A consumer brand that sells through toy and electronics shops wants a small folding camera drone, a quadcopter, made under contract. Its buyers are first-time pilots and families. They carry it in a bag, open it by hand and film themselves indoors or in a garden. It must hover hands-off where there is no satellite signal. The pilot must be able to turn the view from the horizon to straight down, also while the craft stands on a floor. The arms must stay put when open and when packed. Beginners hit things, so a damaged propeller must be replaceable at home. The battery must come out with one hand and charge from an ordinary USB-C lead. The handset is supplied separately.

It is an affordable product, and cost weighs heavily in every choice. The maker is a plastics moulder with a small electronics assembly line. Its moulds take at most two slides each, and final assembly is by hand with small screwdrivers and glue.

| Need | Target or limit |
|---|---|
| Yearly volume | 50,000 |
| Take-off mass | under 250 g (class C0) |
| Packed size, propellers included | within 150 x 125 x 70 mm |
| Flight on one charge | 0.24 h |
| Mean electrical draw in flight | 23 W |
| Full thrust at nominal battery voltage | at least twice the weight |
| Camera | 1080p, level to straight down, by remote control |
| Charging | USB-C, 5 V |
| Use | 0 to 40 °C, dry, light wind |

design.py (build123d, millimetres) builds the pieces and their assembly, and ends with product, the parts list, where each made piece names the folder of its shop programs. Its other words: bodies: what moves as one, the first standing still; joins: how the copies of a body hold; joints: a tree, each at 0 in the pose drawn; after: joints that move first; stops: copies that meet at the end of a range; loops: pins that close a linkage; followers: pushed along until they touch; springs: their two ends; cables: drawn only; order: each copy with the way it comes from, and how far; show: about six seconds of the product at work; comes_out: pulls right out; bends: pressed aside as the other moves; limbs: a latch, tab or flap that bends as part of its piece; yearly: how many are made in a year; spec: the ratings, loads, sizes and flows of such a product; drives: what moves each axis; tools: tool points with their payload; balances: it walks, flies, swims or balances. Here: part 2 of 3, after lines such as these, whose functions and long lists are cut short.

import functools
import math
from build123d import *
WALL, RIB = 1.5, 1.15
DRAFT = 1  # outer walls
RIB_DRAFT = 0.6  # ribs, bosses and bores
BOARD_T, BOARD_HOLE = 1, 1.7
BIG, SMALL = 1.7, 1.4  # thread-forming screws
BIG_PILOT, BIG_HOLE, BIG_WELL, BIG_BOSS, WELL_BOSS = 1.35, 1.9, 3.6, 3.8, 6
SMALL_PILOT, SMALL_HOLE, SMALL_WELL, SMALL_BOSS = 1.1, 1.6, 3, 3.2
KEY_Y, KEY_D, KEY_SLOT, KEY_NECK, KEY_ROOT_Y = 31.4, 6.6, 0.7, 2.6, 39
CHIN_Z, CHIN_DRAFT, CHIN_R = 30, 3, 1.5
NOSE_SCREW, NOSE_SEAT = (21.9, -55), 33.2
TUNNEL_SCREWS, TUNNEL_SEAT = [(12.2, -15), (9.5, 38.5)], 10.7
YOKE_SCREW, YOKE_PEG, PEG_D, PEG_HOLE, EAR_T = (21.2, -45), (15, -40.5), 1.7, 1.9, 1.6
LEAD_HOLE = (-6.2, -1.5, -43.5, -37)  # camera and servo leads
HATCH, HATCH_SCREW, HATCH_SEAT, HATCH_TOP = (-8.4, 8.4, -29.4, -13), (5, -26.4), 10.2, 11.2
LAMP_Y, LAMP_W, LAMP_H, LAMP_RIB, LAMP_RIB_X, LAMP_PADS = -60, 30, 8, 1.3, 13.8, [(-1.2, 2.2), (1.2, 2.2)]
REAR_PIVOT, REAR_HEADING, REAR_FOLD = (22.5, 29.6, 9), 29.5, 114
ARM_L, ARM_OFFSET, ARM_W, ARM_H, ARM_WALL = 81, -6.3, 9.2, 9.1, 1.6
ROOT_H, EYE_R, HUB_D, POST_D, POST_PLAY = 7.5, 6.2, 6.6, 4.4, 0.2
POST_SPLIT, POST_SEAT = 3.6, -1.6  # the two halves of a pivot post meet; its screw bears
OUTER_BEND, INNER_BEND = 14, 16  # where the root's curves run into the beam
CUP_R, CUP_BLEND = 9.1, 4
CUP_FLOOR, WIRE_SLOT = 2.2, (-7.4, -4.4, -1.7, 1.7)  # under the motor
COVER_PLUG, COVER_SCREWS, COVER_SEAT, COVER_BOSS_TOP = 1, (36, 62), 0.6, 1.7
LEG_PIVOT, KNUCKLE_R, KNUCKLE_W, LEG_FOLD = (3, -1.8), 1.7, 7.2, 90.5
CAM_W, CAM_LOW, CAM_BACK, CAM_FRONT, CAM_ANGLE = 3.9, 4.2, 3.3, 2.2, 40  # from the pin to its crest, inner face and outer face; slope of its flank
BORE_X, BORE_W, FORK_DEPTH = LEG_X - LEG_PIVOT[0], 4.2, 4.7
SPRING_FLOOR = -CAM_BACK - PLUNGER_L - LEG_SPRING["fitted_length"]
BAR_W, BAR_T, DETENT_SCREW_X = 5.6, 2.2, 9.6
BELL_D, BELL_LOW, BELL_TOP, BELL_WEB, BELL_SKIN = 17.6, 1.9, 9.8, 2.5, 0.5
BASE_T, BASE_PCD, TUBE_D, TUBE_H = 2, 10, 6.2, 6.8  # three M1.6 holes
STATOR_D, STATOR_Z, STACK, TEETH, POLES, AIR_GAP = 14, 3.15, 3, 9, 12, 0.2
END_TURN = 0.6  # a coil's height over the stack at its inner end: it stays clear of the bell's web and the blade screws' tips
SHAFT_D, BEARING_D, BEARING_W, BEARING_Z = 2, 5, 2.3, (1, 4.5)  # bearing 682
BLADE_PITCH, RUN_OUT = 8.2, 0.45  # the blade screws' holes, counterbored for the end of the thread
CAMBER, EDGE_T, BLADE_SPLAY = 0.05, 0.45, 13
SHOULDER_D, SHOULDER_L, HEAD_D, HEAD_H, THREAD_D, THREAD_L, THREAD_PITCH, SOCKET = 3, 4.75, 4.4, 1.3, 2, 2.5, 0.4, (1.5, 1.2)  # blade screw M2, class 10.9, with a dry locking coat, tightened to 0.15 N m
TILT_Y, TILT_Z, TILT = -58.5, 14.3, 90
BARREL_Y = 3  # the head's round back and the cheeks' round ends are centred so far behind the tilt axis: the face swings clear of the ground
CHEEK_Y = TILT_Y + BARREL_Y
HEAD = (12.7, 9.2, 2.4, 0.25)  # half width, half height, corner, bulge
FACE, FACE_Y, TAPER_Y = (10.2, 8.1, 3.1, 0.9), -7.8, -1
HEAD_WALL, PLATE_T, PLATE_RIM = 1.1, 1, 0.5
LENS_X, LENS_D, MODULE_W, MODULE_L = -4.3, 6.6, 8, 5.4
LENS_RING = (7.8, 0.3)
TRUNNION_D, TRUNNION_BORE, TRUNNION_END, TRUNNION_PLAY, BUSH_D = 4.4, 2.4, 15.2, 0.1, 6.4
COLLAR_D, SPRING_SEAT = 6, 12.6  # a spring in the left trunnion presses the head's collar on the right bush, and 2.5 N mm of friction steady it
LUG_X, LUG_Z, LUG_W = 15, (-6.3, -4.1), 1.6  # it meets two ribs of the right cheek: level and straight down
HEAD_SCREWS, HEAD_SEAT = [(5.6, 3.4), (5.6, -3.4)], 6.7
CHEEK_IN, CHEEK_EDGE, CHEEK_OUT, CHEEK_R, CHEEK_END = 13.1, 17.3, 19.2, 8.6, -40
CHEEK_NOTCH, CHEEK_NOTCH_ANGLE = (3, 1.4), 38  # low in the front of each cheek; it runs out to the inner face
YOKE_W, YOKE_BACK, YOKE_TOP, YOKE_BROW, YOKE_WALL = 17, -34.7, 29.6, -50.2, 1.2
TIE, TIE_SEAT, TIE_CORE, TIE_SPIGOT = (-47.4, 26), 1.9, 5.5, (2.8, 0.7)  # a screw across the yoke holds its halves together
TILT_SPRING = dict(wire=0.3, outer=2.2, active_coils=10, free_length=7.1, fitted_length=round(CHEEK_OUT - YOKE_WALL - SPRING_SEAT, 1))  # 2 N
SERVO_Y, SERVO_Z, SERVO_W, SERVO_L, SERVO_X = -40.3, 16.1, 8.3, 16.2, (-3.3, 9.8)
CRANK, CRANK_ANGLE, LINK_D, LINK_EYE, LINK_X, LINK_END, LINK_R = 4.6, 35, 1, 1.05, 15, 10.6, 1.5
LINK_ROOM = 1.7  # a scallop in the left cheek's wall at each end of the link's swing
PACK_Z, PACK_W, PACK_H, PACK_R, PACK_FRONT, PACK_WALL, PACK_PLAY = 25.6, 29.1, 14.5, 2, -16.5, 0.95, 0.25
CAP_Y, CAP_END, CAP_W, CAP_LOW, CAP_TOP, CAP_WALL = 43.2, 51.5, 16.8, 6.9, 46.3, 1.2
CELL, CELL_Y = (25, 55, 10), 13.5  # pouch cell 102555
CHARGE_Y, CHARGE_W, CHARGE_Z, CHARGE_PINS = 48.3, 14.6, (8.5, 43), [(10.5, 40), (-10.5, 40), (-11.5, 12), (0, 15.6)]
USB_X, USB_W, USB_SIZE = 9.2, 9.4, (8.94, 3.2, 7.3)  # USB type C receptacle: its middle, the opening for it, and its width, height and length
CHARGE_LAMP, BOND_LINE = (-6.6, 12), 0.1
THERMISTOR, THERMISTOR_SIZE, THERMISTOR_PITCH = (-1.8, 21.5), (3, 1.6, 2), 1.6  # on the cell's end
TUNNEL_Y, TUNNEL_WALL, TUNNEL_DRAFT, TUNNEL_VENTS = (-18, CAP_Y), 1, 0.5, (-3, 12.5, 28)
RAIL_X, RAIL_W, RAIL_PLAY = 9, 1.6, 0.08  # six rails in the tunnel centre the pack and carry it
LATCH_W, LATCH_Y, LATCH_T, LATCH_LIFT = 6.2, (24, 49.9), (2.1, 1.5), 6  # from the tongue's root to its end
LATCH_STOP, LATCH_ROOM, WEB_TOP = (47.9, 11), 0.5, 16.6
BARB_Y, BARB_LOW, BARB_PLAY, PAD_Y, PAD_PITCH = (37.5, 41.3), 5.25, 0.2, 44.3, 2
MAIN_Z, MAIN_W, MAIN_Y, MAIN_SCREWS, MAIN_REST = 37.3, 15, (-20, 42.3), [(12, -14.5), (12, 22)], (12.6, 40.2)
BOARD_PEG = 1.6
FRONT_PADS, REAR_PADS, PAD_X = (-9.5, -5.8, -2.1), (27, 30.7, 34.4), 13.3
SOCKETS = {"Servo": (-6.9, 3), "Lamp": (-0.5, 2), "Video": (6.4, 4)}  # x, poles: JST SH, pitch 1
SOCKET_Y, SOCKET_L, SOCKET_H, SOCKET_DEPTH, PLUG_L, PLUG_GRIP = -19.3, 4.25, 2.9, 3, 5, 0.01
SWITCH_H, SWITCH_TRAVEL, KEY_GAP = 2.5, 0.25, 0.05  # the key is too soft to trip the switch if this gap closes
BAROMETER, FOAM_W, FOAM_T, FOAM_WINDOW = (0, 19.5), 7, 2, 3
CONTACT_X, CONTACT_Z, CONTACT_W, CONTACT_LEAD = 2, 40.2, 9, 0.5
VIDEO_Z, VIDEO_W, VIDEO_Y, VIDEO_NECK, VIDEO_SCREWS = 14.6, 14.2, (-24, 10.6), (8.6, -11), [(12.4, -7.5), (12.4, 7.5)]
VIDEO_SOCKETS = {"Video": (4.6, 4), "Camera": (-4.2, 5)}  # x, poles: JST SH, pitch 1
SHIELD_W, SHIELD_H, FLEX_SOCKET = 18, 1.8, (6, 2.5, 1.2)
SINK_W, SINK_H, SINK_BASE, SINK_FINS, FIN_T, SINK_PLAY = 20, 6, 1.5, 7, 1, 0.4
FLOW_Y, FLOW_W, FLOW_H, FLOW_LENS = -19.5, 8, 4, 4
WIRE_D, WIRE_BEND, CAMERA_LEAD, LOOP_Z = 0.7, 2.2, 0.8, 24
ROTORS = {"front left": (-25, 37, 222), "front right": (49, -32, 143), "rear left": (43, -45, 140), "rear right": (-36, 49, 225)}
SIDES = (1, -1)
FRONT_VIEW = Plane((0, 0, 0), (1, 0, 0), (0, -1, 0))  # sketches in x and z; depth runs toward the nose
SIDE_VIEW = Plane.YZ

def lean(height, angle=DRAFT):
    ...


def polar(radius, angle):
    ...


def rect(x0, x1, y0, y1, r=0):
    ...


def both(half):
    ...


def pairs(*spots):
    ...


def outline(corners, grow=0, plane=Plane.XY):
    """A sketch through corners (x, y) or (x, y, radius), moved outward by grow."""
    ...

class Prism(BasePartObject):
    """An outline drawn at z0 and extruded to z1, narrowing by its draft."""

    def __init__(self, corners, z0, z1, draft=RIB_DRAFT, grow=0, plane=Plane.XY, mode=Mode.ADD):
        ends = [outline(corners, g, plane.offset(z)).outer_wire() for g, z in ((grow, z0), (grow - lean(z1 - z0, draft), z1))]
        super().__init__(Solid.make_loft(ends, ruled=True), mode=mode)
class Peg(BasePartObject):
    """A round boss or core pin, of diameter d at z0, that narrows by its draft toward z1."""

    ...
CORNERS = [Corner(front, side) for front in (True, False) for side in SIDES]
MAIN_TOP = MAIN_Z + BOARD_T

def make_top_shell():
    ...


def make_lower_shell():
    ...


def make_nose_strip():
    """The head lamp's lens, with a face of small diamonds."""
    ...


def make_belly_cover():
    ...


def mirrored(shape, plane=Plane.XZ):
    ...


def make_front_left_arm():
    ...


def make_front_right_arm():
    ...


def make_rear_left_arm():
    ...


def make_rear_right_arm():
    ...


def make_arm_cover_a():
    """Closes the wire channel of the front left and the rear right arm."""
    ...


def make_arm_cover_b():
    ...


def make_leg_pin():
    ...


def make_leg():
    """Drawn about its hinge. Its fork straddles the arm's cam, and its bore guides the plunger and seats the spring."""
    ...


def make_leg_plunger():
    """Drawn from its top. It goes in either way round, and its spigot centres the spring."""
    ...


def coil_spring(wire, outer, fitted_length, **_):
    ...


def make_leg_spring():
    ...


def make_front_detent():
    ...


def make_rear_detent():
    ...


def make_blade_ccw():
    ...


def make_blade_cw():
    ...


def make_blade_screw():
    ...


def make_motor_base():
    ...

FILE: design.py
def make_motor_stator():
    with BuildPart() as stator:
        with BuildSketch(Plane.XY.offset(STATOR_Z)):
            Circle(STATOR_D / 2)
            Circle(STATOR_D / 2 - 0.6, mode=Mode.SUBTRACT)
            with PolarLocations(STATOR_D / 2, TEETH, 180 / TEETH):
                Rectangle(2, 1.1, mode=Mode.SUBTRACT)
            with PolarLocations(5.1, TEETH):
                Rectangle(3, 1.4)
            Circle(TUBE_D / 2 + 0.8)
            Circle(TUBE_D / 2, mode=Mode.SUBTRACT)
        extrude(amount=STACK)
    return stator.part


def make_motor_winding():
    with BuildPart() as winding:
        with Locations((0, 0, STATOR_Z + STACK / 2)), PolarLocations(0, TEETH):
            Prism(rect(-1.35, 1.35, -STACK / 2 - END_TURN, STACK / 2 + END_TURN, 0.9), 4, 6.2, -8, 0, SIDE_VIEW)
            Prism(rect(-0.7, 0.7, -STACK / 2, STACK / 2), 3, 7, 0, 0, SIDE_VIEW, Mode.SUBTRACT)
        with BuildSketch(Plane.XY.offset(BASE_T + 0.1)):  # the star point and the wires from coil to coil
            Circle(4.6)
            Circle(3.7, mode=Mode.SUBTRACT)
        extrude(amount=0.6)
    return winding.part


def make_motor_bearing():
    with BuildPart() as bearing:
        Peg(BEARING_D, 0, BEARING_W, 0)
        Peg(SHAFT_D + 0.04, 0, BEARING_W, 0, mode=Mode.SUBTRACT)
    return bearing.part


def make_motor_bell():
    web = BELL_TOP - BELL_WEB
    with BuildPart() as bell:
        Peg(BELL_D, BELL_LOW, BELL_TOP, 0)
        chamfer(bell.edges().sort_by(Axis.Z)[-1], 0.3)
        Peg(BELL_D - 2 * BELL_SKIN, BELL_LOW, web, 0, mode=Mode.SUBTRACT)
        Peg(3, TUBE_H + 0.05, web, 0)
        Peg(SHAFT_D, TUBE_H, web, 0, mode=Mode.SUBTRACT)
        with BuildSketch(Plane.XY.offset(web)):
            Circle(SHAFT_D / 2)
            with PolarLocations(BLADE_PITCH / 2, 2):
                Circle(THREAD_D / 2)
            for angle in (-42, 42):  # cooling windows
                with PolarLocations(6.3, 2, angle):
                    Ellipse(1.3, 2)
            for radius, d in ((4.2, 1.4), (6.5, 1)):  # balancing holes
                with PolarLocations(radius, 2, 90):
                    Circle(d / 2)
        extrude(amount=BELL_WEB, mode=Mode.SUBTRACT)
        with PolarLocations(BLADE_PITCH / 2, 2):
            Peg(THREAD_D + 0.1, BELL_TOP - RUN_OUT, BELL_TOP, 0, mode=Mode.SUBTRACT)
    return bell.part


def make_motor_magnets():
    outer = BELL_D / 2 - BELL_SKIN
    with BuildPart() as ring:
        with BuildSketch(Plane.XY.offset(STATOR_Z - 0.5)):
            Circle(outer)
            Circle(STATOR_D / 2 + AIR_GAP, mode=Mode.SUBTRACT)
            with PolarLocations(outer - 1.2, POLES):
                Rectangle(2, 0.8, mode=Mode.SUBTRACT)
        extrude(amount=STACK + 1)
    return ring.part


def make_motor_shaft():
    with BuildPart() as shaft:
        Peg(SHAFT_D, 0, BELL_TOP, 0)
        Peg(3.4, BEARING_Z[0] - 0.45, BEARING_Z[0] - 0.05, 0)  # its circlip
    return shaft.part


# ---- Camera. The head is drawn about its tilt axis.
def cushion(half_w, half_h, corner, bulge):
    """A rounded oblong whose four sides bow outward."""
    x, z = half_w - bulge, half_h - bulge
    side, top = 0.32 * z * z / bulge, 0.32 * x * x / bulge
    return [(half_w + 0.25 * bulge, 0, side), (x, z, corner), (0, half_h + 0.25 * bulge, top), (-x, z, corner),
            (-half_w - 0.25 * bulge, 0, side), (-x, -z, corner), (0, -half_h - 0.25 * bulge, top), (x, -z, corner)]


def head_nose(wall=0.0):
    """The front half's outer form; with a wall, its room."""
    front = FACE_Y + (PLATE_T + wall if wall else 0)
    share = (front - TAPER_Y) / (FACE_Y - TAPER_Y)
    tip = [a + (b - a) * share for a, b in zip(HEAD, FACE)]
    rows = [(HEAD, 0, -wall), (HEAD, TAPER_Y, -wall - lean(TAPER_Y, 1.5)), (tip, front, -wall - lean(TAPER_Y, 1.5))]
    with BuildPart() as form:
        loft([outline(cushion(*size), grow, FRONT_VIEW.offset(-y)) for size, y, grow in rows], ruled=True)
    return form.part


def head_barrel(wall=0.0):
    """The back half's outer form, straight from the seam and then round; with a wall, its room."""
    with BuildPart() as form:
        Prism(cushion(*HEAD), 0, -BARREL_Y, DRAFT, -wall, FRONT_VIEW)
        with BuildSketch(FRONT_VIEW.offset(-BARREL_Y)):
            add(outline(cushion(*HEAD), -wall - lean(BARREL_Y)))
            Rectangle(40, 20, align=(Align.CENTER, Align.MIN), mode=Mode.INTERSECT)
        revolve(axis=Axis((0, BARREL_Y, 0), (-1, 0, 0)), revolution_arc=180)
    return form.part


def trunnions(way):
    """Half of each trunnion, and of the collar on the right one."""
    with BuildPart() as halves:
        for side in SIDES:
            Peg(TRUNNION_D, side * (HEAD[0] - HEAD_WALL / 2), side * TRUNNION_END, 0, SIDE_VIEW)
        Peg(COLLAR_D, HEAD_WALL - HEAD[0], -CHEEK_IN, 0, SIDE_VIEW)
        Prism(rect(-20, 20, 0, way * 5), -5, 5, 0, mode=Mode.INTERSECT)
    return halves.part


def trunnion_bores():
    """The camera's lead runs through the right trunnion; the left one is blind, and seats the spring."""
    with BuildPart() as bores:
        Peg(TRUNNION_BORE, 2 * HEAD_WALL - HEAD[0], -TRUNNION_END, 0, SIDE_VIEW)
        Peg(TRUNNION_BORE, SPRING_SEAT, TRUNNION_END, 0, SIDE_VIEW)
    return bores.part


def make_camera_front():
    back = FACE_Y + PLATE_T + HEAD_WALL
    with BuildPart() as half:
        add(head_nose())
        add(trunnions(-1))
        add(head_nose(HEAD_WALL), mode=Mode.SUBTRACT)
        add(trunnion_bores(), mode=Mode.SUBTRACT)
        Prism(cushion(*FACE), -FACE_Y, -FACE_Y - PLATE_T, DRAFT, -PLATE_RIM - 0.1, FRONT_VIEW, Mode.SUBTRACT)
        with Locations((LENS_X, 0, 0)):
            Peg(LENS_D + 0.1, -FACE_Y, -back, 0, FRONT_VIEW, Mode.SUBTRACT)
            for side in SIDES:  # ribs that keep the module square
                Prism(rect(-2.5, 2.5, *sorted((side * (MODULE_W / 2 + 0.05), side * (MODULE_W / 2 + 1.15)))), -back, -back - 3, plane=FRONT_VIEW)
        with Locations(*((x, 0, z) for x, z in HEAD_SCREWS)):
            Peg(SMALL_BOSS, -back, WALL - HEAD_SEAT, plane=FRONT_VIEW)
            Peg(SMALL_PILOT, -HEAD_SEAT, 5.6 - HEAD_SEAT, 0, FRONT_VIEW, Mode.SUBTRACT)
    return half.part


CRANK_PIN = polar(CRANK, CRANK_ANGLE)


def make_camera_back():
    with BuildPart() as fittings:
        with Locations(*((x, 0, z) for x, z in HEAD_SCREWS)):
            Peg(SMALL_WELL + 2.2, WALL + 0.8 - HEAD_SEAT, -15, -RIB_DRAFT, FRONT_VIEW)
        add(head_barrel(HEAD_WALL / 2), mode=Mode.INTERSECT)
    with BuildPart() as half:
        add(head_barrel())
        add(trunnions(1))
        Prism(rect(-LUG_X, 1 - HEAD[0], *LUG_Z), 0, -LUG_W, DRAFT, 0, FRONT_VIEW)
        add(head_barrel(HEAD_WALL), mode=Mode.SUBTRACT)
        add(trunnion_bores(), mode=Mode.SUBTRACT)
        add(fittings.part)
        with Locations((LENS_X, 0, 0)):  # it backs the camera module
            Peg(2.6, -BARREL_Y - HEAD[1] + HEAD_WALL / 2, -(FACE_Y + PLATE_T + HEAD_WALL + MODULE_L), plane=FRONT_VIEW)
        with Locations(*((x, 0, z) for x, z in HEAD_SCREWS)):
            Peg(SMALL_WELL, -HEAD_SEAT, -15, -RIB_DRAFT, FRONT_VIEW, Mode.SUBTRACT)
            Peg(SMALL_HOLE, -HEAD_SEAT, 0, 0, FRONT_VIEW, Mode.SUBTRACT)
            Peg(SMALL_BOSS - 0.1, WALL - HEAD_SEAT, 0, -10, FRONT_VIEW, Mode.SUBTRACT)
        with Locations((0, *CRANK_PIN)):
            Peg(LINK_EYE, LINK_END, LINK_X, 0, SIDE_VIEW, Mode.SUBTRACT)
    return half.part


def make_faceplate():
    with BuildPart() as plate:
        Prism(cushion(*FACE), -FACE_Y - PLATE_T, -FACE_Y, DRAFT, -PLATE_RIM - 0.2, FRONT_VIEW)
        with Locations((LENS_X, 0, 0)):
            Peg(LENS_D + 0.1, -FACE_Y - PLATE_T, -FACE_Y, -12, FRONT_VIEW, Mode.SUBTRACT)
            Peg(LENS_RING[0], -FACE_Y, -FACE_Y - LENS_RING[1], 20, FRONT_VIEW, Mode.SUBTRACT)
    return plate.part


def make_tilt_spring():
    return coil_spring(**TILT_SPRING)


def make_camera_module():
    """Drawn from its front face, looking along +z."""
    with BuildPart() as module:
        Prism(rect(-MODULE_W / 2, MODULE_W / 2, -MODULE_W / 2, MODULE_W / 2, 0.5), 0, -MODULE_L, 0)
        Peg(LENS_D, 0, HEAD_WALL, 0)
    return module.part


def make_camera_lens():
    r, crown = LENS_D / 2 - 0.1, HEAD_WALL + PLATE_T + 0.1
    with BuildPart() as lens:
        with BuildSketch(FRONT_VIEW):
            with BuildLine():
                Polyline((0, crown), (0, HEAD_WALL), (r, HEAD_WALL), (r, HEAD_WALL + 0.4))
                TangentArc((0, crown), (r, HEAD_WALL + 0.4), tangent=(1, 0))
            make_face()
        revolve(axis=Axis.Z)
    return lens.part


SERVO_LOW = SERVO_Z - SERVO_W / 2
CRADLE = (SERVO_Y - SERVO_W / 2 - 0.1, SERVO_Y + SERVO_W / 2 + 0.1, SERVO_LOW - 0.05, SERVO_LOW + SERVO_L + 0.05)


def yoke_form(wall=0.0):
    """A cheek with the side of the servo box behind it; with a wall, their room."""
    low, high, nose = TILT_Z - CHEEK_R, TILT_Z + CHEEK_R, CHEEK_Y - CHEEK_R
    cheek = [(nose, low, CHEEK_R - 0.1), (CHEEK_END, low), (CHEEK_END, high), (nose, high, CHEEK_R - 0.1)]
    edge = CHEEK_EDGE - 0.41 * wall
    with BuildPart() as form:
        Prism(cheek, CHEEK_IN, edge, DRAFT, -wall, SIDE_VIEW)
        Prism(cheek, edge, CHEEK_OUT - wall, 45, -wall - lean(edge - CHEEK_IN), SIDE_VIEW)
        Prism(rect(YOKE_BROW, YOKE_BACK, CRADLE[2] - 1.1, YOKE_TOP), CHEEK_IN, YOKE_W - wall, DRAFT, -wall, SIDE_VIEW)
    return form.part


def yoke_ribs(left):
    """Sections of the two channels that reach to the middle and hold the servo."""
    front, back, low, high = CRADLE
    cradle = [(front - 1.2, low - 1.1), (YOKE_BACK, low - 1.1), (YOKE_BACK, low + 3.5), (back, low + 3.5), (back, low), (front, low), (front, low + 4.8), (front - 1.2, low + 4.8)]
    roof = [(YOKE_BROW, YOKE_TOP), (YOKE_BROW, TIE[1] - 2.7, 1.5), (front, TIE[1] - 2.7), (front, high),
            (back, high), (back, high - 3.6), (YOKE_BACK, high - 3.6), (YOKE_BACK, YOKE_TOP)]
    stop = rect(SERVO_Y - 0.6, SERVO_Y + 0.6, high - 3.6, high + 0.4) if left else rect(SERVO_Y - 0.6, SERVO_Y + 0.6, low - 0.5, low + 3.5)
    return [(cradle, 0), (roof, 0), (stop, (SERVO_X[1] if left else -SERVO_X[0]) + 0.1)]


def cheek_notch():
    with BuildPart() as cut:
        with Locations(Pos(0, CHEEK_Y, TILT_Z) * Rot(CHEEK_NOTCH_ANGLE, 0, 0)):
            Prism(rect(-CHEEK_R - 1, YOKE_WALL + 0.5 - CHEEK_R, -CHEEK_NOTCH[1] / 2, CHEEK_NOTCH[1] / 2), CHEEK_IN, CHEEK_IN + CHEEK_NOTCH[0], 3, 0, SIDE_VIEW)
    return cut.part


def yoke_ear():
    """It lies flat against the chin, from the peg out to the screw, which goes in from below."""
    x, y = YOKE_SCREW
    plan = [(CHEEK_IN, y - 4.4), (x + 2.4, y - 2.4, 2), (x + 2.4, y + 2.4, 2), (YOKE_W, YOKE_PEG[1] + 2.4), (CHEEK_IN, YOKE_PEG[1] + 2.6)]
    with BuildPart() as ear:
        Prism(rect(YOKE_BROW, YOKE_BACK, CHIN_Z - EAR_T - lean(x - CHEEK_IN, RIB_DRAFT), CHIN_Z + 1), CHEEK_IN, x + 3, RIB_DRAFT, 0, SIDE_VIEW)
        Prism(plan, CHIN_Z - 2 * EAR_T, CHIN_Z, 0, mode=Mode.INTERSECT)
    return ear.part


@functools.cache
def yoke(left):
    with BuildPart() as room:
        add(yoke_form(YOKE_WALL))
        for corners, _ in yoke_ribs(left):
            Prism(corners, CHEEK_IN, CHEEK_OUT, -RIB_DRAFT, 0, SIDE_VIEW, Mode.SUBTRACT)
        with Locations((0, TILT_Y, TILT_Z)):
            Peg(BUSH_D, CHEEK_IN, CHEEK_OUT, -RIB_DRAFT, SIDE_VIEW, Mode.SUBTRACT)
            Prism(rect(-CHEEK_R, 0, -RIB / 2, RIB / 2), CHEEK_IN + 1, CHEEK_OUT, -RIB_DRAFT, 0, SIDE_VIEW, Mode.SUBTRACT)  # it ties the bush to the wall
        if left:  # this rib keeps the link in its eyes
            with Locations((0, (TILT_Y + SERVO_Y) / 2, TILT_Z)):
                Prism(rect(-RIB / 2, RIB / 2, 2, CHEEK_R - YOKE_WALL / 2), LINK_X + 0.8, CHEEK_OUT, -RIB_DRAFT, 0, SIDE_VIEW, Mode.SUBTRACT)
            with Locations(SERVO_AXIS * Pos(0, *CRANK_PIN), TILT_AXIS * Rot(TILT, 0, 0) * Pos(0, *CRANK_PIN)):
                Peg(LINK_ROOM, CHEEK_IN, LINK_X + LINK_D / 2 + 0.2, plane=SIDE_VIEW)
        else:  # the head's two stops
            with Locations((0, TILT_Y, TILT_Z)):
                for stop in (rect(-0.03 - RIB, -0.03, -CHEEK_R, -2.8), rect(1, 0.3 - LUG_Z[0], LUG_W + 0.03, LUG_W + 0.03 + RIB)):
                    Prism(stop, CHEEK_IN, CHEEK_OUT, -RIB_DRAFT, 0, SIDE_VIEW, Mode.SUBTRACT)
    with BuildPart() as half:
        add(yoke_form())
        add(room.part, mode=Mode.SUBTRACT)
        for corners, end in yoke_ribs(left):
            Prism(corners, CHEEK_IN, end, RIB_DRAFT, 0, SIDE_VIEW)
        with Locations((0, TILT_Y, TILT_Z)):
            Peg(TRUNNION_D + TRUNNION_PLAY, TRUNNION_END + 0.4, CHEEK_IN, 0, SIDE_VIEW, Mode.SUBTRACT)
            Peg(TRUNNION_BORE + 0.6, CHEEK_OUT - YOKE_WALL, TRUNNION_END + 0.4, -12, SIDE_VIEW, Mode.SUBTRACT)
            Peg(TRUNNION_D + 0.7, CHEEK_IN, CHEEK_IN + 0.35, 45, SIDE_VIEW, Mode.SUBTRACT)
        add(cheek_notch(), mode=Mode.SUBTRACT)
        add(yoke_ear())
        with Locations((0, *TIE)):  # the left half has the spigot and takes the thread
            Peg(SMALL_WELL, TIE_CORE if left else TIE_SEAT, YOKE_W, -RIB_DRAFT, SIDE_VIEW, Mode.SUBTRACT)
            if left:
                Peg(TIE_SPIGOT[0], 0, -TIE_SPIGOT[1], 10, SIDE_VIEW)
                Peg(SMALL_PILOT, -TIE_SPIGOT[1], TIE_CORE - YOKE_WALL, 0, SIDE_VIEW, Mode.SUBTRACT)
            else:
                Peg(TIE_SPIGOT[0] + 0.1, 0, TIE_SPIGOT[1] + 0.1, 10, SIDE_VIEW, Mode.SUBTRACT)
                Peg(SMALL_HOLE, 0, TIE_SEAT, 0, SIDE_VIEW, Mode.SUBTRACT)
        if not left:  # ways for the camera's lead, out of the bush and up through the roof
            Prism(rect(TILT_Y - 0.7, TILT_Y + 0.7, TILT_Z, TILT_Z + BUSH_D / 2 + 0.5), CHEEK_OUT - YOKE_WALL, CHEEK_IN, -RIB_DRAFT, 0, SIDE_VIEW, Mode.SUBTRACT)
            Prism(rect(LEAD_HOLE[2], LEAD_HOLE[3], CRADLE[3] - 1, CHIN_Z), -LEAD_HOLE[0], 0, -RIB_DRAFT, 0, SIDE_VIEW, Mode.SUBTRACT)
        with Locations(YOKE_SCREW):
            Peg(BIG_HOLE, CHIN_Z, CHIN_Z - EAR_T - 0.5, 0, mode=Mode.SUBTRACT)
        with Locations(YOKE_PEG):
            Peg(PEG_HOLE, CHIN_Z, CHIN_Z - EAR_T - 0.5, 0, mode=Mode.SUBTRACT)
    return half.part


def make_yoke_left():
    return yoke(True)


def make_yoke_right():
    return mirrored(yoke(False), Plane.YZ)


def make_servo_case():
    """Drawn about its output's axis."""
    with BuildPart() as case:
        Prism(rect(-SERVO_W / 2, SERVO_W / 2, -SERVO_W / 2, SERVO_L - SERVO_W / 2, 0.6), *SERVO_X, 0, 0, SIDE_VIEW)
        Peg(6.6, SERVO_X[1], SERVO_X[1] + 0.6, 0, SIDE_VIEW)
        Peg(2.9, SERVO_X[1] - 3, SERVO_X[1] + 0.6, 0, SIDE_VIEW, Mode.SUBTRACT)
    return case.part


def make_servo_horn():
    with BuildPart() as horn:
        with BuildSketch(SIDE_VIEW.offset(LINK_END + 0.5)):
            Circle(2.2)
            with Locations(polar(CRANK / 2, CRANK_ANGLE)):
                SlotCenterToCenter(CRANK, 2.5, rotation=CRANK_ANGLE)
            with Locations(CRANK_PIN):
                Circle(LINK_EYE / 2, mode=Mode.SUBTRACT)
        extrude(amount=1.4)
        Peg(2.8, SERVO_X[1] - 2.95, LINK_END + 0.5, 0, SIDE_VIEW)
    return horn.part


LINK_L = math.hypot(SERVO_Y - TILT_Y, SERVO_Z - TILT_Z)


def make_tilt_link():
    """A wire staple from the servo's horn to the head: the long side of a parallelogram."""
    with BuildPart() as link:
        with BuildLine() as path:
            FilletPolyline((LINK_END, 0), (LINK_X, 0), (LINK_X, LINK_L), (LINK_END, LINK_L), radius=LINK_R)
        with BuildSketch(SIDE_VIEW.offset(LINK_END)):
            Circle(LINK_D / 2)
        sweep(path=path.line)
    return link.part


# ---- Battery
def pack_section():
    return rect(-PACK_W / 2, PACK_W / 2, PACK_Z - PACK_H / 2, PACK_Z + PACK_H / 2, PACK_R)


def cap_section():
    return [(CAP_W, CAP_LOW, 3), (CAP_W, CAP_TOP - 0.6, 6), (0, CAP_TOP + 0.2, 150), (-CAP_W, CAP_TOP - 0.6, 6), (-CAP_W, CAP_LOW, 3)]


def cap_notches():
    """Section and end of the openings in the cap's underside, for the latch and for the charging plug."""
    latch, low, high = LATCH_W / 2 + LATCH_ROOM, CAP_LOW - 1, CAP_LOW + CAP_WALL + 0.5
    return [(rect(-latch, latch, low, high), LATCH_Y[1] + 0.3), (rect(0, USB_X + USB_W / 2, low, high), CHARGE_Y + 0.3)]


def latch_slot():
    """The room between the latch's tongue and its stop, from the side."""
    (root, end), (thick, thin), high = LATCH_Y, LATCH_T, LATCH_STOP[1] - 0.25
    r = (high - CAP_LOW - thick) / 2 - 0.05
    return [(root - r, CAP_LOW + thick, r), (end, CAP_LOW + thin), (end, LATCH_STOP[1]), (root - r, high, r)]

def battery_latch():
    (root, end), (stop, under) = LATCH_Y, LATCH_STOP
    nose, top = root - 3.2, under + 1.9
    ribs = [point for k in range(3) for y in [PAD_Y + k * PAD_PITCH] for point in ((y, BARB_LOW + 0.6), (y + 0.3, BARB_LOW), (y + 1.2, BARB_LOW), (y + 1.5, BARB_LOW + 0.6))]
    side = [(nose, CAP_LOW, 2.4), (BARB_Y[0], CAP_LOW), (BARB_Y[1] - 0.9, BARB_LOW), (BARB_Y[1], BARB_LOW), (BARB_Y[1], CAP_LOW), (PAD_Y - 0.5, CAP_LOW), *ribs[1:-1],
            (end, CAP_LOW), (end, under - 1), (stop, under - 1), (stop, top), (CAP_Y, top + 0.3), (nose, top, 1)]
    plan = both([(LATCH_W / 2 - lean(y - CAP_Y, RIB_DRAFT), y) for y in (nose - 1, CAP_Y, end + 1)])
    with BuildPart() as latch:
        Prism(side, -LATCH_W, LATCH_W, 0, 0, SIDE_VIEW)
        Prism(latch_slot(), -LATCH_W, LATCH_W, 0, 0, SIDE_VIEW, Mode.SUBTRACT)
        Prism(plan, 0, WEB_TOP, 0, mode=Mode.INTERSECT)
        Prism(rect(-0.75, 0.75, top - 1, WEB_TOP), -CAP_Y, -nose - 1.2, RIB_DRAFT, 0, FRONT_VIEW)  # a web keeps the hairpin's upper leg stiff
    return latch.part


def make_battery_sleeve():
    flange, room = CAP_Y + CAP_WALL, LATCH_W / 2 + 2 * LATCH_ROOM
    with BuildPart() as sleeve:
        Prism(cap_section(), -CAP_Y, -flange, DRAFT, -CAP_WALL - BOND_LINE, FRONT_VIEW)
        Prism(rect(0, USB_X + USB_W / 2 - BOND_LINE, CAP_LOW, CAP_LOW + 2), -CAP_Y, -flange, 0, 0, FRONT_VIEW)
        Prism(rect(-room, room, CAP_LOW - 1, LATCH_STOP[1] + 0.2), -CAP_Y, -flange, 0, 0, FRONT_VIEW, Mode.SUBTRACT)
        add(battery_latch())
        Prism(pack_section(), -CAP_Y, -PACK_FRONT, TUNNEL_DRAFT, 0, FRONT_VIEW)
        Prism(pack_section(), -flange, -PACK_FRONT - WALL, TUNNEL_DRAFT, -PACK_WALL, FRONT_VIEW, Mode.SUBTRACT)
        Prism(rect(-CONTACT_X - 1.2, CONTACT_X + 1.2, CONTACT_Z - 1.7, CONTACT_Z + 1.7, 0.5), -CAP_Y, -flange, 10, 0, FRONT_VIEW, Mode.SUBTRACT)
        with Locations((CHARGE_LAMP[0], 0, CHARGE_LAMP[1])):  # the charging lamp shows through here
            Peg(2, -flange, -CAP_Y, 3, FRONT_VIEW, Mode.SUBTRACT)
        with Locations(*((x, 0, z) for x, z in CHARGE_PINS)):  # posts for the charging board
            Peg(2.8, -flange, -CHARGE_Y, plane=FRONT_VIEW)
            Peg(BOARD_PEG, -CHARGE_Y, -CHARGE_Y - BOARD_T + 0.1, 3, FRONT_VIEW)
    return sleeve.part


def make_battery_cap():
    with BuildPart() as cap:
        Prism(cap_section(), -CAP_Y, -CAP_END, DRAFT, 0, FRONT_VIEW)
        fillet(cap.faces().sort_by(Axis.Y)[-1].edges(), 1.2)
        Prism(cap_section(), -CAP_Y, CAP_WALL - CAP_END, DRAFT, -CAP_WALL, FRONT_VIEW, Mode.SUBTRACT)
        for corners, end in cap_notches():
            Prism(corners, -CAP_Y, -end, 0.5, 0, FRONT_VIEW, Mode.SUBTRACT)
        with Locations(*((x, 0, z) for x, z in CHARGE_PINS)):  # pads behind the charging board
            Peg(2.8, CAP_WALL - CAP_END, -CHARGE_Y - BOARD_T, 3, FRONT_VIEW)
    return cap.part


def tunnel_section():
    """The tunnel's outside at its mouth: widest at its middle, where the mould parts."""
    w, h = PACK_W / 2 + PACK_PLAY + TUNNEL_WALL + 0.1, PACK_H / 2 + PACK_PLAY + TUNNEL_WALL
    return both([(w - lean(h), PACK_Z - h, PACK_R + 1), (w, PACK_Z), (w - lean(h), PACK_Z + h, PACK_R + 1)])


def tunnel_bore():
    """The room for the pack, less its rails, with a lead-in at the mouth."""
    with BuildPart() as bore:
        Prism(pack_section(), -CAP_Y, -TUNNEL_Y[0], TUNNEL_DRAFT, PACK_PLAY, FRONT_VIEW)
        rails = [rect(side * RAIL_X - RAIL_W / 2, side * RAIL_X + RAIL_W / 2, PACK_Z - PACK_H, PACK_Z + PACK_H) for side in SIDES]
        for corners in (*rails, rect(-PACK_W, PACK_W, PACK_Z - RAIL_W / 2, PACK_Z + RAIL_W / 2)):
            Prism(corners, -CAP_Y, -TUNNEL_Y[0], -TUNNEL_DRAFT, 0, FRONT_VIEW, Mode.SUBTRACT)
        Prism(pack_section(), -CAP_Y, -TUNNEL_Y[0], TUNNEL_DRAFT, RAIL_PLAY, FRONT_VIEW)
        Prism(pack_section(), -CAP_Y, 1.1 - CAP_Y, 30, PACK_PLAY + 0.35, FRONT_VIEW)
    return bore.part


def make_battery_tunnel():
    with BuildPart() as tunnel:
        Prism(tunnel_section(), -CAP_Y, -TUNNEL_Y[0], TUNNEL_DRAFT, 0, FRONT_VIEW)
        with Locations(*pairs(*MAIN_SCREWS)):
            Peg(SMALL_BOSS + 0.2, MAIN_Z, PACK_Z + 5, -RIB_DRAFT)
            Peg(SMALL_PILOT, MAIN_Z, MAIN_Z - 3.5, 0, mode=Mode.SUBTRACT)
        with Locations(*pairs(MAIN_REST)):  # they bear the finger on the power key, and their pegs line the board's plug up with the pack
            Peg(2.8, MAIN_Z, PACK_Z + 5, -RIB_DRAFT)
            Peg(BOARD_PEG, MAIN_Z, MAIN_TOP + 0.3, 3)
        with Locations(*pairs(*TUNNEL_SCREWS)):
            Peg(BIG_BOSS, TUNNEL_SEAT + WALL, PACK_Z - 5, -DRAFT)
            Peg(BIG_PILOT, TUNNEL_SEAT + WALL, TUNNEL_SEAT + 6.8, mode=Mode.SUBTRACT)
        add(tunnel_bore(), mode=Mode.SUBTRACT)
        for y in TUNNEL_VENTS:  # the floor stays shut above the video module
            Prism(rect(-6, 6, y - 6, y + 6, 2), PACK_Z - 10 * (y - 6 > VIDEO_Y[1]), PACK_Z + 10, 0, mode=Mode.SUBTRACT)
    return tunnel.part


def make_cell():
    with BuildPart() as cell:
        Box(*CELL, align=(Align.CENTER, Align.CENTER, Align.MIN))
        fillet(cell.edges().filter_by(Axis.Y), 2.5)
    return cell.part


def make_thermistor():
    with BuildPart() as bead:
        Box(*THERMISTOR_SIZE, align=(Align.CENTER, Align.MIN, Align.CENTER))
        fillet(bead.edges().filter_by(Axis.Y), 0.8)
    return bead.part


# ---- Boards, connectors and modules
def board(corners, holes=()):
    with BuildPart() as part:
        extrude(outline(corners), amount=BOARD_T)
        if holes:
            with Locations(*holes):
                Hole(BOARD_HOLE / 2)
    return part.part


def main_board_outline():
    return rect(-MAIN_W, MAIN_W, *MAIN_Y, 1)


def charge_board_outline():
    latch = LATCH_W / 2 + LATCH_ROOM
    return both([(latch, LATCH_STOP[1] + 0.8, 1), (latch, CHARGE_Z[0]), (CHARGE_W, CHARGE_Z[0], 0.8), (CHARGE_W, CHARGE_Z[1], 4)])


def lamp_board_outline():
    return rect(-LAMP_W / 2, LAMP_W / 2, 0, LAMP_H, 0.5)


def make_main_board():
    return board(main_board_outline(), pairs(*MAIN_SCREWS, MAIN_REST))


def make_charging_board():
    return board(charge_board_outline(), CHARGE_PINS)


def make_lamp_board():
    return board(lamp_board_outline())


def make_video_module():
    neck, shoulder = VIDEO_NECK
    plan = both([(neck, VIDEO_Y[0]), (neck, shoulder, 1), (VIDEO_W, shoulder, 1), (VIDEO_W, VIDEO_Y[1], 1)])
    with BuildPart() as module:
        add(board(plan, pairs(*VIDEO_SCREWS)))
        Prism(square(SHIELD_W, 0.5), 0, -SHIELD_H, 0)  # shield over the encoder and the radio
        width, length, height = FLEX_SOCKET  # for the flow camera
        Prism(rect(-width / 2, width / 2, shoulder - length / 2, shoulder + length / 2), 0, -height, 0)
        for x, poles in VIDEO_SOCKETS.values():
            with Locations((x, VIDEO_Y[0], BOARD_T)):
                add(make_lead_socket(poles))
    return module.part


def make_heat_sink():
    """Drawn from its adhesive face, fins down."""
    with BuildPart() as sink:
        Box(SINK_W, SINK_W, SINK_BASE, align=(Align.CENTER, Align.CENTER, Align.MAX))
        with GridLocations((SINK_W - FIN_T) / (SINK_FINS - 1), 0, SINK_FINS, 1):
            Box(FIN_T, SINK_W, SINK_H, align=(Align.CENTER, Align.CENTER, Align.MAX))
    return sink.part


def make_flow_camera():
    with BuildPart() as module:
        Box(FLOW_W, FLOW_W, FLOW_H, align=(Align.CENTER, Align.CENTER, Align.MIN))
        Peg(FLOW_LENS, 0, -0.9, 0)
    return module.part


def square(side, r):
    return rect(-side / 2, side / 2, -side / 2, side / 2, r)


def make_foam_lid():
    """Open-cell foam: it keeps the rotors' wash off the barometer."""
    with BuildPart() as lid:
        extrude(outline(square(FOAM_W, 1)), amount=FOAM_T)
    return lid.part


def make_foam_frame():
    with BuildPart() as frame:
        add(make_foam_lid())
        extrude(outline(square(FOAM_WINDOW, 0.5)), amount=FOAM_T, mode=Mode.SUBTRACT)
    return frame.part


def make_switch_body():
    with BuildPart() as body:
        Box(3.2, 4.2, SWITCH_H - 0.7, align=(Align.CENTER, Align.CENTER, Align.MIN))
        Peg(2.2, SWITCH_H - 1.7 - SWITCH_TRAVEL, SWITCH_H, 0, mode=Mode.SUBTRACT)
    return body.part


def make_switch_plunger():
    with BuildPart() as plunger:
        Peg(2.1, SWITCH_H - 1.7, SWITCH_H, 0)
    return plunger.part


def plug_nose(poles):
    """Section of the plug where it enters, with the rib that keys it."""
    return both([(poles / 2 + 0.5, 0.6), (poles / 2 + 0.5, 1.9), (poles / 2, 1.9), (poles / 2, 2.4)])


def make_lead_socket(poles):
    with BuildPart() as socket:
        Prism(rect(-poles / 2 - 1, poles / 2 + 1, 0, SOCKET_L), 0, SOCKET_H, 0)
        Prism(plug_nose(poles), 0, -SOCKET_DEPTH, 0, 0, FRONT_VIEW, Mode.SUBTRACT)
    return socket.part


def make_lead_plug(poles):
    with BuildPart() as plug:
        Prism(plug_nose(poles), 0, -SOCKET_DEPTH, 0, PLUG_GRIP, FRONT_VIEW)
        Prism(rect(-poles / 2 - 1, poles / 2 + 1, SOCKET_DEPTH - PLUG_L, 0), 0.3, SOCKET_H - 0.1, 0)
    return plug.part


def contact_blades(across=0.0, upright=0.0):
    return [rect(side * CONTACT_X - 0.3 - across, side * CONTACT_X + 0.3 + across, CONTACT_Z - 1.2 - upright, CONTACT_Z + 1.2 + upright) for side in SIDES]


def make_battery_plug():
    with BuildPart() as plug:
        Prism(rect(-CONTACT_W / 2, CONTACT_W / 2, MAIN_Y[1] - 4, MAIN_Y[1]), MAIN_TOP, CONTACT_Z + 1.9, 0)
        for corners in contact_blades():
            Prism(corners, -MAIN_Y[1], 1.2 - CHARGE_Y, 0, 0, FRONT_VIEW)
            Prism(corners, 1.2 - CHARGE_Y, 0.6 - CHARGE_Y, 18, 0, FRONT_VIEW)
    return plug.part


def make_battery_socket():
    """Each slot has a funnel, and its sprung contacts give sideways."""
    face = CAP_Y + CAP_WALL + 0.1
    with BuildPart() as socket:
        Prism(rect(-CONTACT_W / 2, CONTACT_W / 2, CONTACT_Z - 2.2, CONTACT_Z + 2.2), -CHARGE_Y, -face, 0, 0, FRONT_VIEW)
        for corners in contact_blades(0.02, 0.25):
            Prism(corners, -face, 0.4 - CHARGE_Y, 0, 0, FRONT_VIEW, Mode.SUBTRACT)
            Prism(corners, -face, -face - 0.8, 35, CONTACT_LEAD, FRONT_VIEW, Mode.SUBTRACT)
    return socket.part


def make_usb_socket():
    """Drawn from its mouth, with its back flat on the charging board."""
    width, height, length = USB_SIZE
    section = rect(-width / 2, width / 2, -height, 0, 1.2)
    with BuildPart() as socket:
        Prism(section, 0, length, 0)
        Prism(section, 0, length - 1, 0, -0.3, mode=Mode.SUBTRACT)
        Prism(rect(-3.35, 3.35, -height / 2 - 0.35, 0.35 - height / 2), 1, length - 0.5, 0)  # its tongue
    return socket.part


# ---- Standard parts
def pan_screw(d, length, head_d, head_h, point):
    with BuildPart() as screw:
        profile = [(0, -length), (point[0] / 2, -length), (d / 2, point[1] - length), (d / 2, 0), (head_d / 2, 0), (head_d / 2, 0.55 * head_h), (0.33 * head_d, head_h), (0, head_h)]
        revolve(outline(profile, 0, FRONT_VIEW), Axis.Z)
        with BuildSketch(Plane.XY.offset(head_h)):
            Rectangle(0.5 * head_d, 0.4)
            Rectangle(0.4, 0.5 * head_d)
        extrude(amount=-0.5 * head_h, mode=Mode.SUBTRACT)
    return screw.part


def tapping_screw(d, length):
    return pan_screw(d, length, 1.9 * d, 0.83 * d, (0.3, 0.8 * d))


def make_pivot_screw():
    return tapping_screw(BIG, 10)


def make_shell_screw():
    return tapping_screw(BIG, 6)


def make_cover_screw():
    return tapping_screw(SMALL, 4)


def make_detent_screw():
    return tapping_screw(SMALL, 5)


def make_motor_screw():
    return pan_screw(1.6, 4, 3.2, 1.3, (1.2, 0.2))


# ---- Places
UP, DOWN, ACROSS = [0, 0, 1], [0, 0, -1], [1, 0, 0]
UPSIDE_DOWN, FACING_NOSE = Rot(180, 0, 0), Rot(90, 0, 0)
TILT_AXIS, SERVO_AXIS = Pos(0, TILT_Y, TILT_Z), Pos(0, SERVO_Y, SERVO_Z)
MODULE_PLACE = TILT_AXIS * Pos(LENS_X, FACE_Y + PLATE_T + HEAD_WALL, 0) * FACING_NOSE
LINK_PLACE = TILT_AXIS * Pos(0, *CRANK_PIN) * Rot(math.degrees(math.atan2(SERVO_Z - TILT_Z, SERVO_Y - TILT_Y)), 0, 0)
CELL_PLACE = Pos(0, CAP_Y + CAP_WALL, PACK_Z - PACK_H / 2 + PACK_WALL + 0.02) * Rot(-TUNNEL_DRAFT, 0, 0) * Pos(0, CELL_Y - CAP_Y - CAP_WALL, 0)
THERMISTOR_PLACE = CELL_PLACE * Pos(THERMISTOR[0], CELL[1] / 2, THERMISTOR[1] - PACK_Z + PACK_H / 2 - PACK_WALL)


def socket_place(name):
    return Pos(SOCKETS[name][0], SOCKET_Y, MAIN_TOP)


def video_socket_place(name):
    return Pos(VIDEO_SOCKETS[name][0], VIDEO_Y[0], VIDEO_Z + BOARD_T)


def leg_bore_place(c, z):
    return c.hinge * Pos(BORE_X, 0, z)


def rotor_place(c):
    return Location(c.motor.position, ROTORS[c.name][0])


def blade_places(c):
    return [Location((rotor_place(c) * Pos(s * BLADE_PITCH / 2, 0, BELL_TOP)).position, heading) for s, heading in zip(SIDES, ROTORS[c.name][1:])]


if __name__ == "__main__":
    cover_a, cover_b, leg, blade_screw = make_arm_cover_a(), make_arm_cover_b(), make_leg(), make_blade_screw()
    base, stator, winding, bearing = make_motor_base(), make_motor_stator(), make_motor_winding(), make_motor_bearing()
    bell, magnets, shaft, leg_pin = make_motor_bell(), make_motor_magnets(), make_motor_shaft(), make_leg_pin()
    leg_plunger, leg_spring = make_leg_plunger(), make_leg_spring()
    pivot_screw, shell_screw, cover_screw, detent_screw, motor_screw = make_pivot_screw(), make_shell_screw(), make_cover_screw(), make_detent_screw(), make_motor_screw()
    assembly = Compound(children=[
        Location() * make_lower_shell(),  # Lower shell-1
        Location() * make_top_shell(),  # Top shell-1
        Location() * make_nose_strip(),  # Nose strip-1
        Location() * make_belly_cover(),  # Belly cover-1
        Location() * make_battery_tunnel(),  # Battery tunnel-1
        CORNERS[0].place * make_front_left_arm(),  # Front left arm-1
        CORNERS[1].place * make_front_right_arm(),  # Front right arm-1
        CORNERS[2].place * make_rear_left_arm(),  # Rear left arm-1
        CORNERS[3].place * make_rear_right_arm(),  # Rear right arm-1
        *[c.place * cover_a for c in CORNERS if c.hand > 0],  # Arm cover A
        *[c.place * cover_b for c in CORNERS if c.hand < 0],  # Arm cover B
        CORNERS[0].detent * make_front_detent(),  # Front detent-1
        CORNERS[2].detent * make_rear_detent(),  # Rear detent-1
        *[c.hinge * leg for c in CORNERS if c.front],  # Leg
        *[c.hinge * Rot(-90 * c.hand, 0, 0) * Pos(0, 0, KNUCKLE_W / 2) * leg_pin for c in CORNERS if c.front],  # Leg pin
        *[leg_bore_place(c, -CAM_BACK) * leg_plunger for c in CORNERS if c.front],  # Leg plunger
        *[leg_bore_place(c, SPRING_FLOOR) * leg_spring for c in CORNERS if c.front],  # Leg spring
        *[c.motor * base for c in CORNERS],  # Motor base
        *[c.motor * stator for c in CORNERS],  # Motor stator
        *[c.motor * winding for c in CORNERS],  # Motor winding
        *[c.motor * Pos(0, 0, z) * bearing for c in CORNERS for z in BEARING_Z],  # Motor bearing
        *[rotor_place(c) * bell for c in CORNERS],  # Motor bell
        *[rotor_place(c) * magnets for c in CORNERS],  # Motor magnets
        *[rotor_place(c) * shaft for c in CORNERS],  # Motor shaft
        *[place * make_blade_cw() for c in CORNERS if c.hand > 0 for place in blade_places(c)],  # Blade CW
        *[place * make_blade_ccw() for c in CORNERS if c.hand < 0 for place in blade_places(c)],  # Blade CCW
        *[place * blade_screw for c in CORNERS for place in blade_places(c)],  # Blade screw
        Location() * make_yoke_left(),  # Yoke left-1
        Location() * make_yoke_right(),  # Yoke right-1
        TILT_AXIS * make_camera_front(),  # Camera front-1
        TILT_AXIS * make_camera_back(),  # Camera back-1
        TILT_AXIS * make_faceplate(),  # Faceplate-1
        MODULE_PLACE * make_camera_module(),  # Camera module-1
        MODULE_PLACE * make_camera_lens(),  # Camera lens-1
        SERVO_AXIS * make_servo_case(),  # Servo case-1
        SERVO_AXIS * make_servo_horn(),  # Servo horn-1
        LINK_PLACE * make_tilt_link(),  # Tilt link-1
        TILT_AXIS * Pos(SPRING_SEAT, 0, 0) * Rot(0, 90, 0) * make_tilt_spring(),  # Tilt spring-1
        Pos(0, 0, MAIN_Z) * make_main_board(),  # Main board-1
        Pos(*BAROMETER, MAIN_TOP) * make_foam_frame(),  # Foam frame-1
        Pos(*BAROMETER, MAIN_TOP + FOAM_T) * make_foam_lid(),  # Foam lid-1
        Pos(0, KEY_Y, MAIN_TOP) * make_switch_body(),  # Power switch-1
        Pos(0, KEY_Y, MAIN_TOP) * make_switch_plunger(),  # Switch plunger-1
        Location() * make_battery_plug(),  # Battery plug-1
        socket_place("Servo") * make_lead_socket(SOCKETS["Servo"][1]),  # Servo socket-1
        socket_place("Servo") * make_lead_plug(SOCKETS["Servo"][1]),  # Servo plug-1
        socket_place("Lamp") * make_lead_socket(SOCKETS["Lamp"][1]),  # Lamp socket-1
        socket_place("Lamp") * make_lead_plug(SOCKETS["Lamp"][1]),  # Lamp plug-1
        socket_place("Video") * make_lead_socket(SOCKETS["Video"][1]),  # Video socket-1
        socket_place("Video") * make_lead_plug(SOCKETS["Video"][1]),  # Video plug-1
        Pos(0, LAMP_Y, CHIN_Z + WALL) * FACING_NOSE * make_lamp_board(),  # Lamp board-1
        Pos(0, 0, VIDEO_Z) * make_video_module(),  # Video module-1
        video_socket_place("Video") * make_lead_plug(VIDEO_SOCKETS["Video"][1]),  # Video plug-2
        video_socket_place("Camera") * make_lead_plug(VIDEO_SOCKETS["Camera"][1]),  # Camera plug-1
        Pos(0, 0, VIDEO_Z - SHIELD_H) * make_heat_sink(),  # Heat sink-1
        Pos(0, FLOW_Y, VIDEO_Z - FLOW_H) * make_flow_camera(),  # Flow camera-1
        Location() * make_battery_sleeve(),  # Battery sleeve-1
        Location() * make_battery_cap(),  # Battery cap-1
        CELL_PLACE * make_cell(),  # Cell-1
        THERMISTOR_PLACE * make_thermistor(),  # Thermistor-1
        Pos(0, CHARGE_Y + BOARD_T, 0) * FACING_NOSE * make_charging_board(),  # Charging board-1
        Location() * make_battery_socket(),  # Battery socket-1
        Pos(USB_X, CHARGE_Y, CAP_LOW + 0.1) * make_usb_socket(),  # USB socket-1
        *[Pos(c.pivot) * Pos(0, 0, POST_SEAT) * UPSIDE_DOWN * pivot_screw for c in CORNERS],  # Pivot screw
        *[Pos(x, y, NOSE_SEAT) * UPSIDE_DOWN * shell_screw for x, y in pairs(NOSE_SCREW)],  # Shell screw
        *[Pos(x, y, TUNNEL_SEAT) * UPSIDE_DOWN * shell_screw for x, y in pairs(*TUNNEL_SCREWS)],  # Shell screw
        *[Pos(x, y, CHIN_Z - EAR_T) * UPSIDE_DOWN * shell_screw for x, y in pairs(YOKE_SCREW)],  # Shell screw
        *[Pos(c.at(u, ARM_OFFSET, COVER_SEAT)) * UPSIDE_DOWN * cover_screw for c in CORNERS for u in COVER_SCREWS],  # Cover screw
        *[Pos(x, y, HATCH_SEAT) * UPSIDE_DOWN * cover_screw for x, y in pairs(HATCH_SCREW)],  # Cover screw
        *[Pos(x, y, MAIN_TOP) * cover_screw for x, y in pairs(*MAIN_SCREWS)],  # Board screw
        *[Pos(x, y, VIDEO_Z + BOARD_T) * cover_screw for x, y in pairs(*VIDEO_SCREWS)[::3]],  # Board screw
        *[c.detent_boss * Pos(0, 0, BAR_T) * detent_screw for c in CORNERS],  # Detent screw
        *[TILT_AXIS * Pos(x, HEAD_SEAT, z) * Rot(-90, 0, 0) * detent_screw for x, z in HEAD_SCREWS],  # Camera screw
        Pos(-TIE_SEAT, *TIE) * Rot(0, -90, 0) * detent_screw,  # Yoke screw-1
        *[c.motor * Pos(*polar(BASE_PCD / 2, a), -CUP_FLOOR) * UPSIDE_DOWN * motor_screw for c in CORNERS for a in (0, 120, 240)],  # Motor screw
    ])


# ---- Cables
def laid(waypoints, radius=WIRE_BEND):
    """Points and directions along a lead that runs straight from waypoint to waypoint and bends round each."""
    points = [Vector(point) for _, point in waypoints]
    ways = [(b - a).normalized() for a, b in zip(points, points[1:])]
    marks = [(waypoints[0][0], points[0], ways[0])]
    for (body, _), point, before, after in zip(waypoints[1:], points[1:], ways, ways[1:]):
        reach = radius * math.tan(math.radians(before.get_angle(after)) / 2)
        marks += [(body, point - before * reach, before), (body, point + after * reach, after)]
    marks.append((waypoints[-1][0], points[-1], ways[-1]))
    kept = [m for k, m in enumerate(marks) if not k or (m[1] - marks[k - 1][1]).length > 0.25]
    return [[body, [round(v, 2) for v in point], [round(v, 3) for v in way]] for body, point, way in kept]


def lead(finish, points, body="frame", d=WIRE_D, radius=WIRE_BEND):
    return {"d": d, "finish": finish, "through": laid([p if isinstance(p[0], str) else (body, p) for p in points], radius)}


def phase_wire(c, k):
    """From the winding down into the arm, along its channel, round the pivot's hub, and to the main board. A front arm's wires hang in a loop
    in the keel, which pays out as it folds; a rear arm's are drawn at their longest, and slacken as it folds."""
    z, ring, lane = 1.42 + k * WIRE_D, HUB_D / 2 + 0.75, ARM_OFFSET + ARM_W / 2 - ARM_WALL - 0.85
    turn = lambda angle, half: polar(ring / math.cos(math.radians(half)), angle)
    leave = lambda run: Vector(polar(ring, 105)) + Vector(polar(run, 195))
    u, v, _ = Vector(ARM_L, ARM_OFFSET) + Vector(-5.6, 0.9 * (1 - k)).rotate(Axis.Z, c.clock)
    path = [(u, v, ROOT_H + BASE_T + 0.35), (u, v, z + 1.1), (ARM_L - CUP_R if c.front else COVER_SCREWS[1] + 5, lane, z + 1.1),
            (COVER_SCREWS[0] - 5, lane, z + 1.1), (INNER_BEND - 4, lane, z), (6.2, -0.7, z), (*turn(52, 17.5), z), (*turn(87, 17.5), z)]
    inside = [(c.name + " arm", c.at(*p)) for p in path]
    x, y, level = c.at(*tuple(leave(9.3 if c.front else 11 + 0.8 * k))[:2], z)
    pad = (c.side * PAD_X, (FRONT_PADS if c.front else REAR_PADS)[k])
    if c.front:
        top, low, fall, riser = MAIN_TOP + 4.2 + 0.75 * k, LOOP_Z - 0.8 * k, y - 5.5 - 0.8 * k, (c.side * (11.8 - 0.75 * k), MAIN_Y[0] - 0.9)
        loop = [(x, y, level), (x, fall, level), (x, fall, low), (*riser, low), (*riser, top), (*pad, top)]
    else:
        top, riser = MAIN_TOP + 2.6 + 0.7 * k, (c.side * (PACK_W / 2 + 1.8), 36 + 0.9 * k)
        loop = [(x, y, level), (x, REAR_PIVOT[1] + 1.5, level), (*riser, level), (*riser, top), (*pad, top)]
    return lead(("red", "black", "white")[k] + " plastic", [*inside, *loop, (*pad, MAIN_TOP)])


PLUG_X = {name.lower(): x for name, (x, _) in SOCKETS.items()}
PLUG_Y, PLUG_Z = SOCKET_Y + SOCKET_DEPTH - PLUG_L, MAIN_TOP + 1.5
VIDEO_PLUG_Y, VIDEO_PLUG_Z = VIDEO_Y[0] + SOCKET_DEPTH - PLUG_L, VIDEO_Z + BOARD_T + 1.5
LEAD_X = LEAD_HOLE[0] + 0.6


def camera_lead():
    """From the module's back in a bow to the right trunnion, where it twists, along the cheek above the stops, past the servo, through the chin and down to the video module."""
    x, back, cheek, plug = LENS_X + 2.7, TILT_Y + FACE_Y + PLATE_T + HEAD_WALL + MODULE_L, YOKE_WALL + 0.55 - CHEEK_OUT, VIDEO_SOCKETS["Camera"][0]
    head = [("camera", point) for point in ((x, back, TILT_Z + 3.2), (x, back + 4.3, TILT_Z + 3.2), (-10, TILT_Y, TILT_Z))]
    way = [(cheek, TILT_Y, TILT_Z), (cheek, TILT_Y, TILT_Z + 5.2), (cheek + 0.4, SERVO_Y - 6.5, 19), (-14, SERVO_Y - 2, 19.5), (plug, SERVO_Y - 2, 19.5),
           (plug, SERVO_Y - 2, CHIN_Z + 3.5), (plug, -30.5, CHIN_Z + 3.5), (plug, -30.5, VIDEO_PLUG_Z), (plug, VIDEO_PLUG_Y, VIDEO_PLUG_Z)]
    return lead("black plastic", [*head, *way], d=CAMERA_LEAD, radius=3 * CAMERA_LEAD)


def thermistor_leads():
    return [THERMISTOR[0] + side * THERMISTOR_PITCH / 2 for side in SIDES]


def servo_wire(k):
    y, pole = SERVO_Y + 0.75 * (k + 1), PLUG_X["servo"] + k - 1
    way = [(SERVO_X[0], y, 23), (LEAD_X, y, 23), (LEAD_X, y, PLUG_Z - 3.2 - 0.7 * k), (pole, -31, PLUG_Z), (pole, PLUG_Y, PLUG_Z)]
    return lead(("#5a3a22", "red", "orange")[k] + " plastic", way)


def video_wire(k):
    pole, far_pole = (x + k - 1.5 for x in (PLUG_X["video"], VIDEO_SOCKETS["Video"][0]))
    way = [(pole, PLUG_Y, PLUG_Z), (pole, -30.5, PLUG_Z), (far_pole, -30.5, VIDEO_PLUG_Z), (far_pole, VIDEO_PLUG_Y, VIDEO_PLUG_Z)]
    return lead(("red", "black", "yellow", "white")[k] + " plastic", way)


def straight(c, k):
    """The swing at which rotation has pulled a blade straight out."""
    line, *headings = ROTORS[c.name]
    return (line + 180 * k - headings[k] + 180) % 360 - 180


def folded(c):
    """Where a rotor and its blades stand when the craft is packed: blades side by side, back along the arm."""
    line, *headings = ROTORS[c.name]
    along = c.heading + 180 + c.hand * (0 if c.front else BLADE_SPLAY)
    wrap = lambda angle: (angle + 180) % 360 - 180
    turn = (along + 90 - line + 90) % 180 - 90
    swings = [wrap(along - line - turn - 180 * k) - wrap(heading - line - 180 * k) for k, heading in enumerate(headings)]
    return {c.name + " rotor": turn, **{f"{c.name} blade {k + 1}": swing for k, swing in enumerate(swings)}}


def copies(name, first, count=1):
    return [f"{name}-{first + k + 1}" for k in range(count)]


def corner_copies(k):
    c = CORNERS[k]
    return dict(arm=c.name.capitalize() + " arm-1", cover=f"Arm cover {'A' if c.hand > 0 else 'B'}-{k // 2 + 1}", detent="Front detent-1" if c.front else "Rear detent-1",
                fixed=[f"Motor {part}-{k + 1}" for part in ("base", "stator", "winding")] + copies("Motor bearing", 2 * k, 2),
                turning=[f"Motor {part}-{k + 1}" for part in ("bell", "magnets", "shaft")], motor_screws=copies("Motor screw", 3 * k, 3),
                cover_screws=copies("Cover screw", 2 * k, 2), blade_screws=copies("Blade screw", 2 * k, 2), leg=f"Leg-{k + 1}", pin=f"Leg pin-{k + 1}",
                plunger=f"Leg plunger-{k + 1}", spring=f"Leg spring-{k + 1}", blades=copies("Blade CW" if c.hand > 0 else "Blade CCW", k // 2 * 2, 2))


def put(what, way=None, travel=12):
    return {"put": what if isinstance(what, list) else [what], **({"from": list(way), "travel": travel} if way else {})}


bodies, joints, stops, drives, springs, followers, arm_steps, blade_steps, arm_joins = {"frame": ["Lower shell-1"]}, [], [], [], [], [], [], [], []
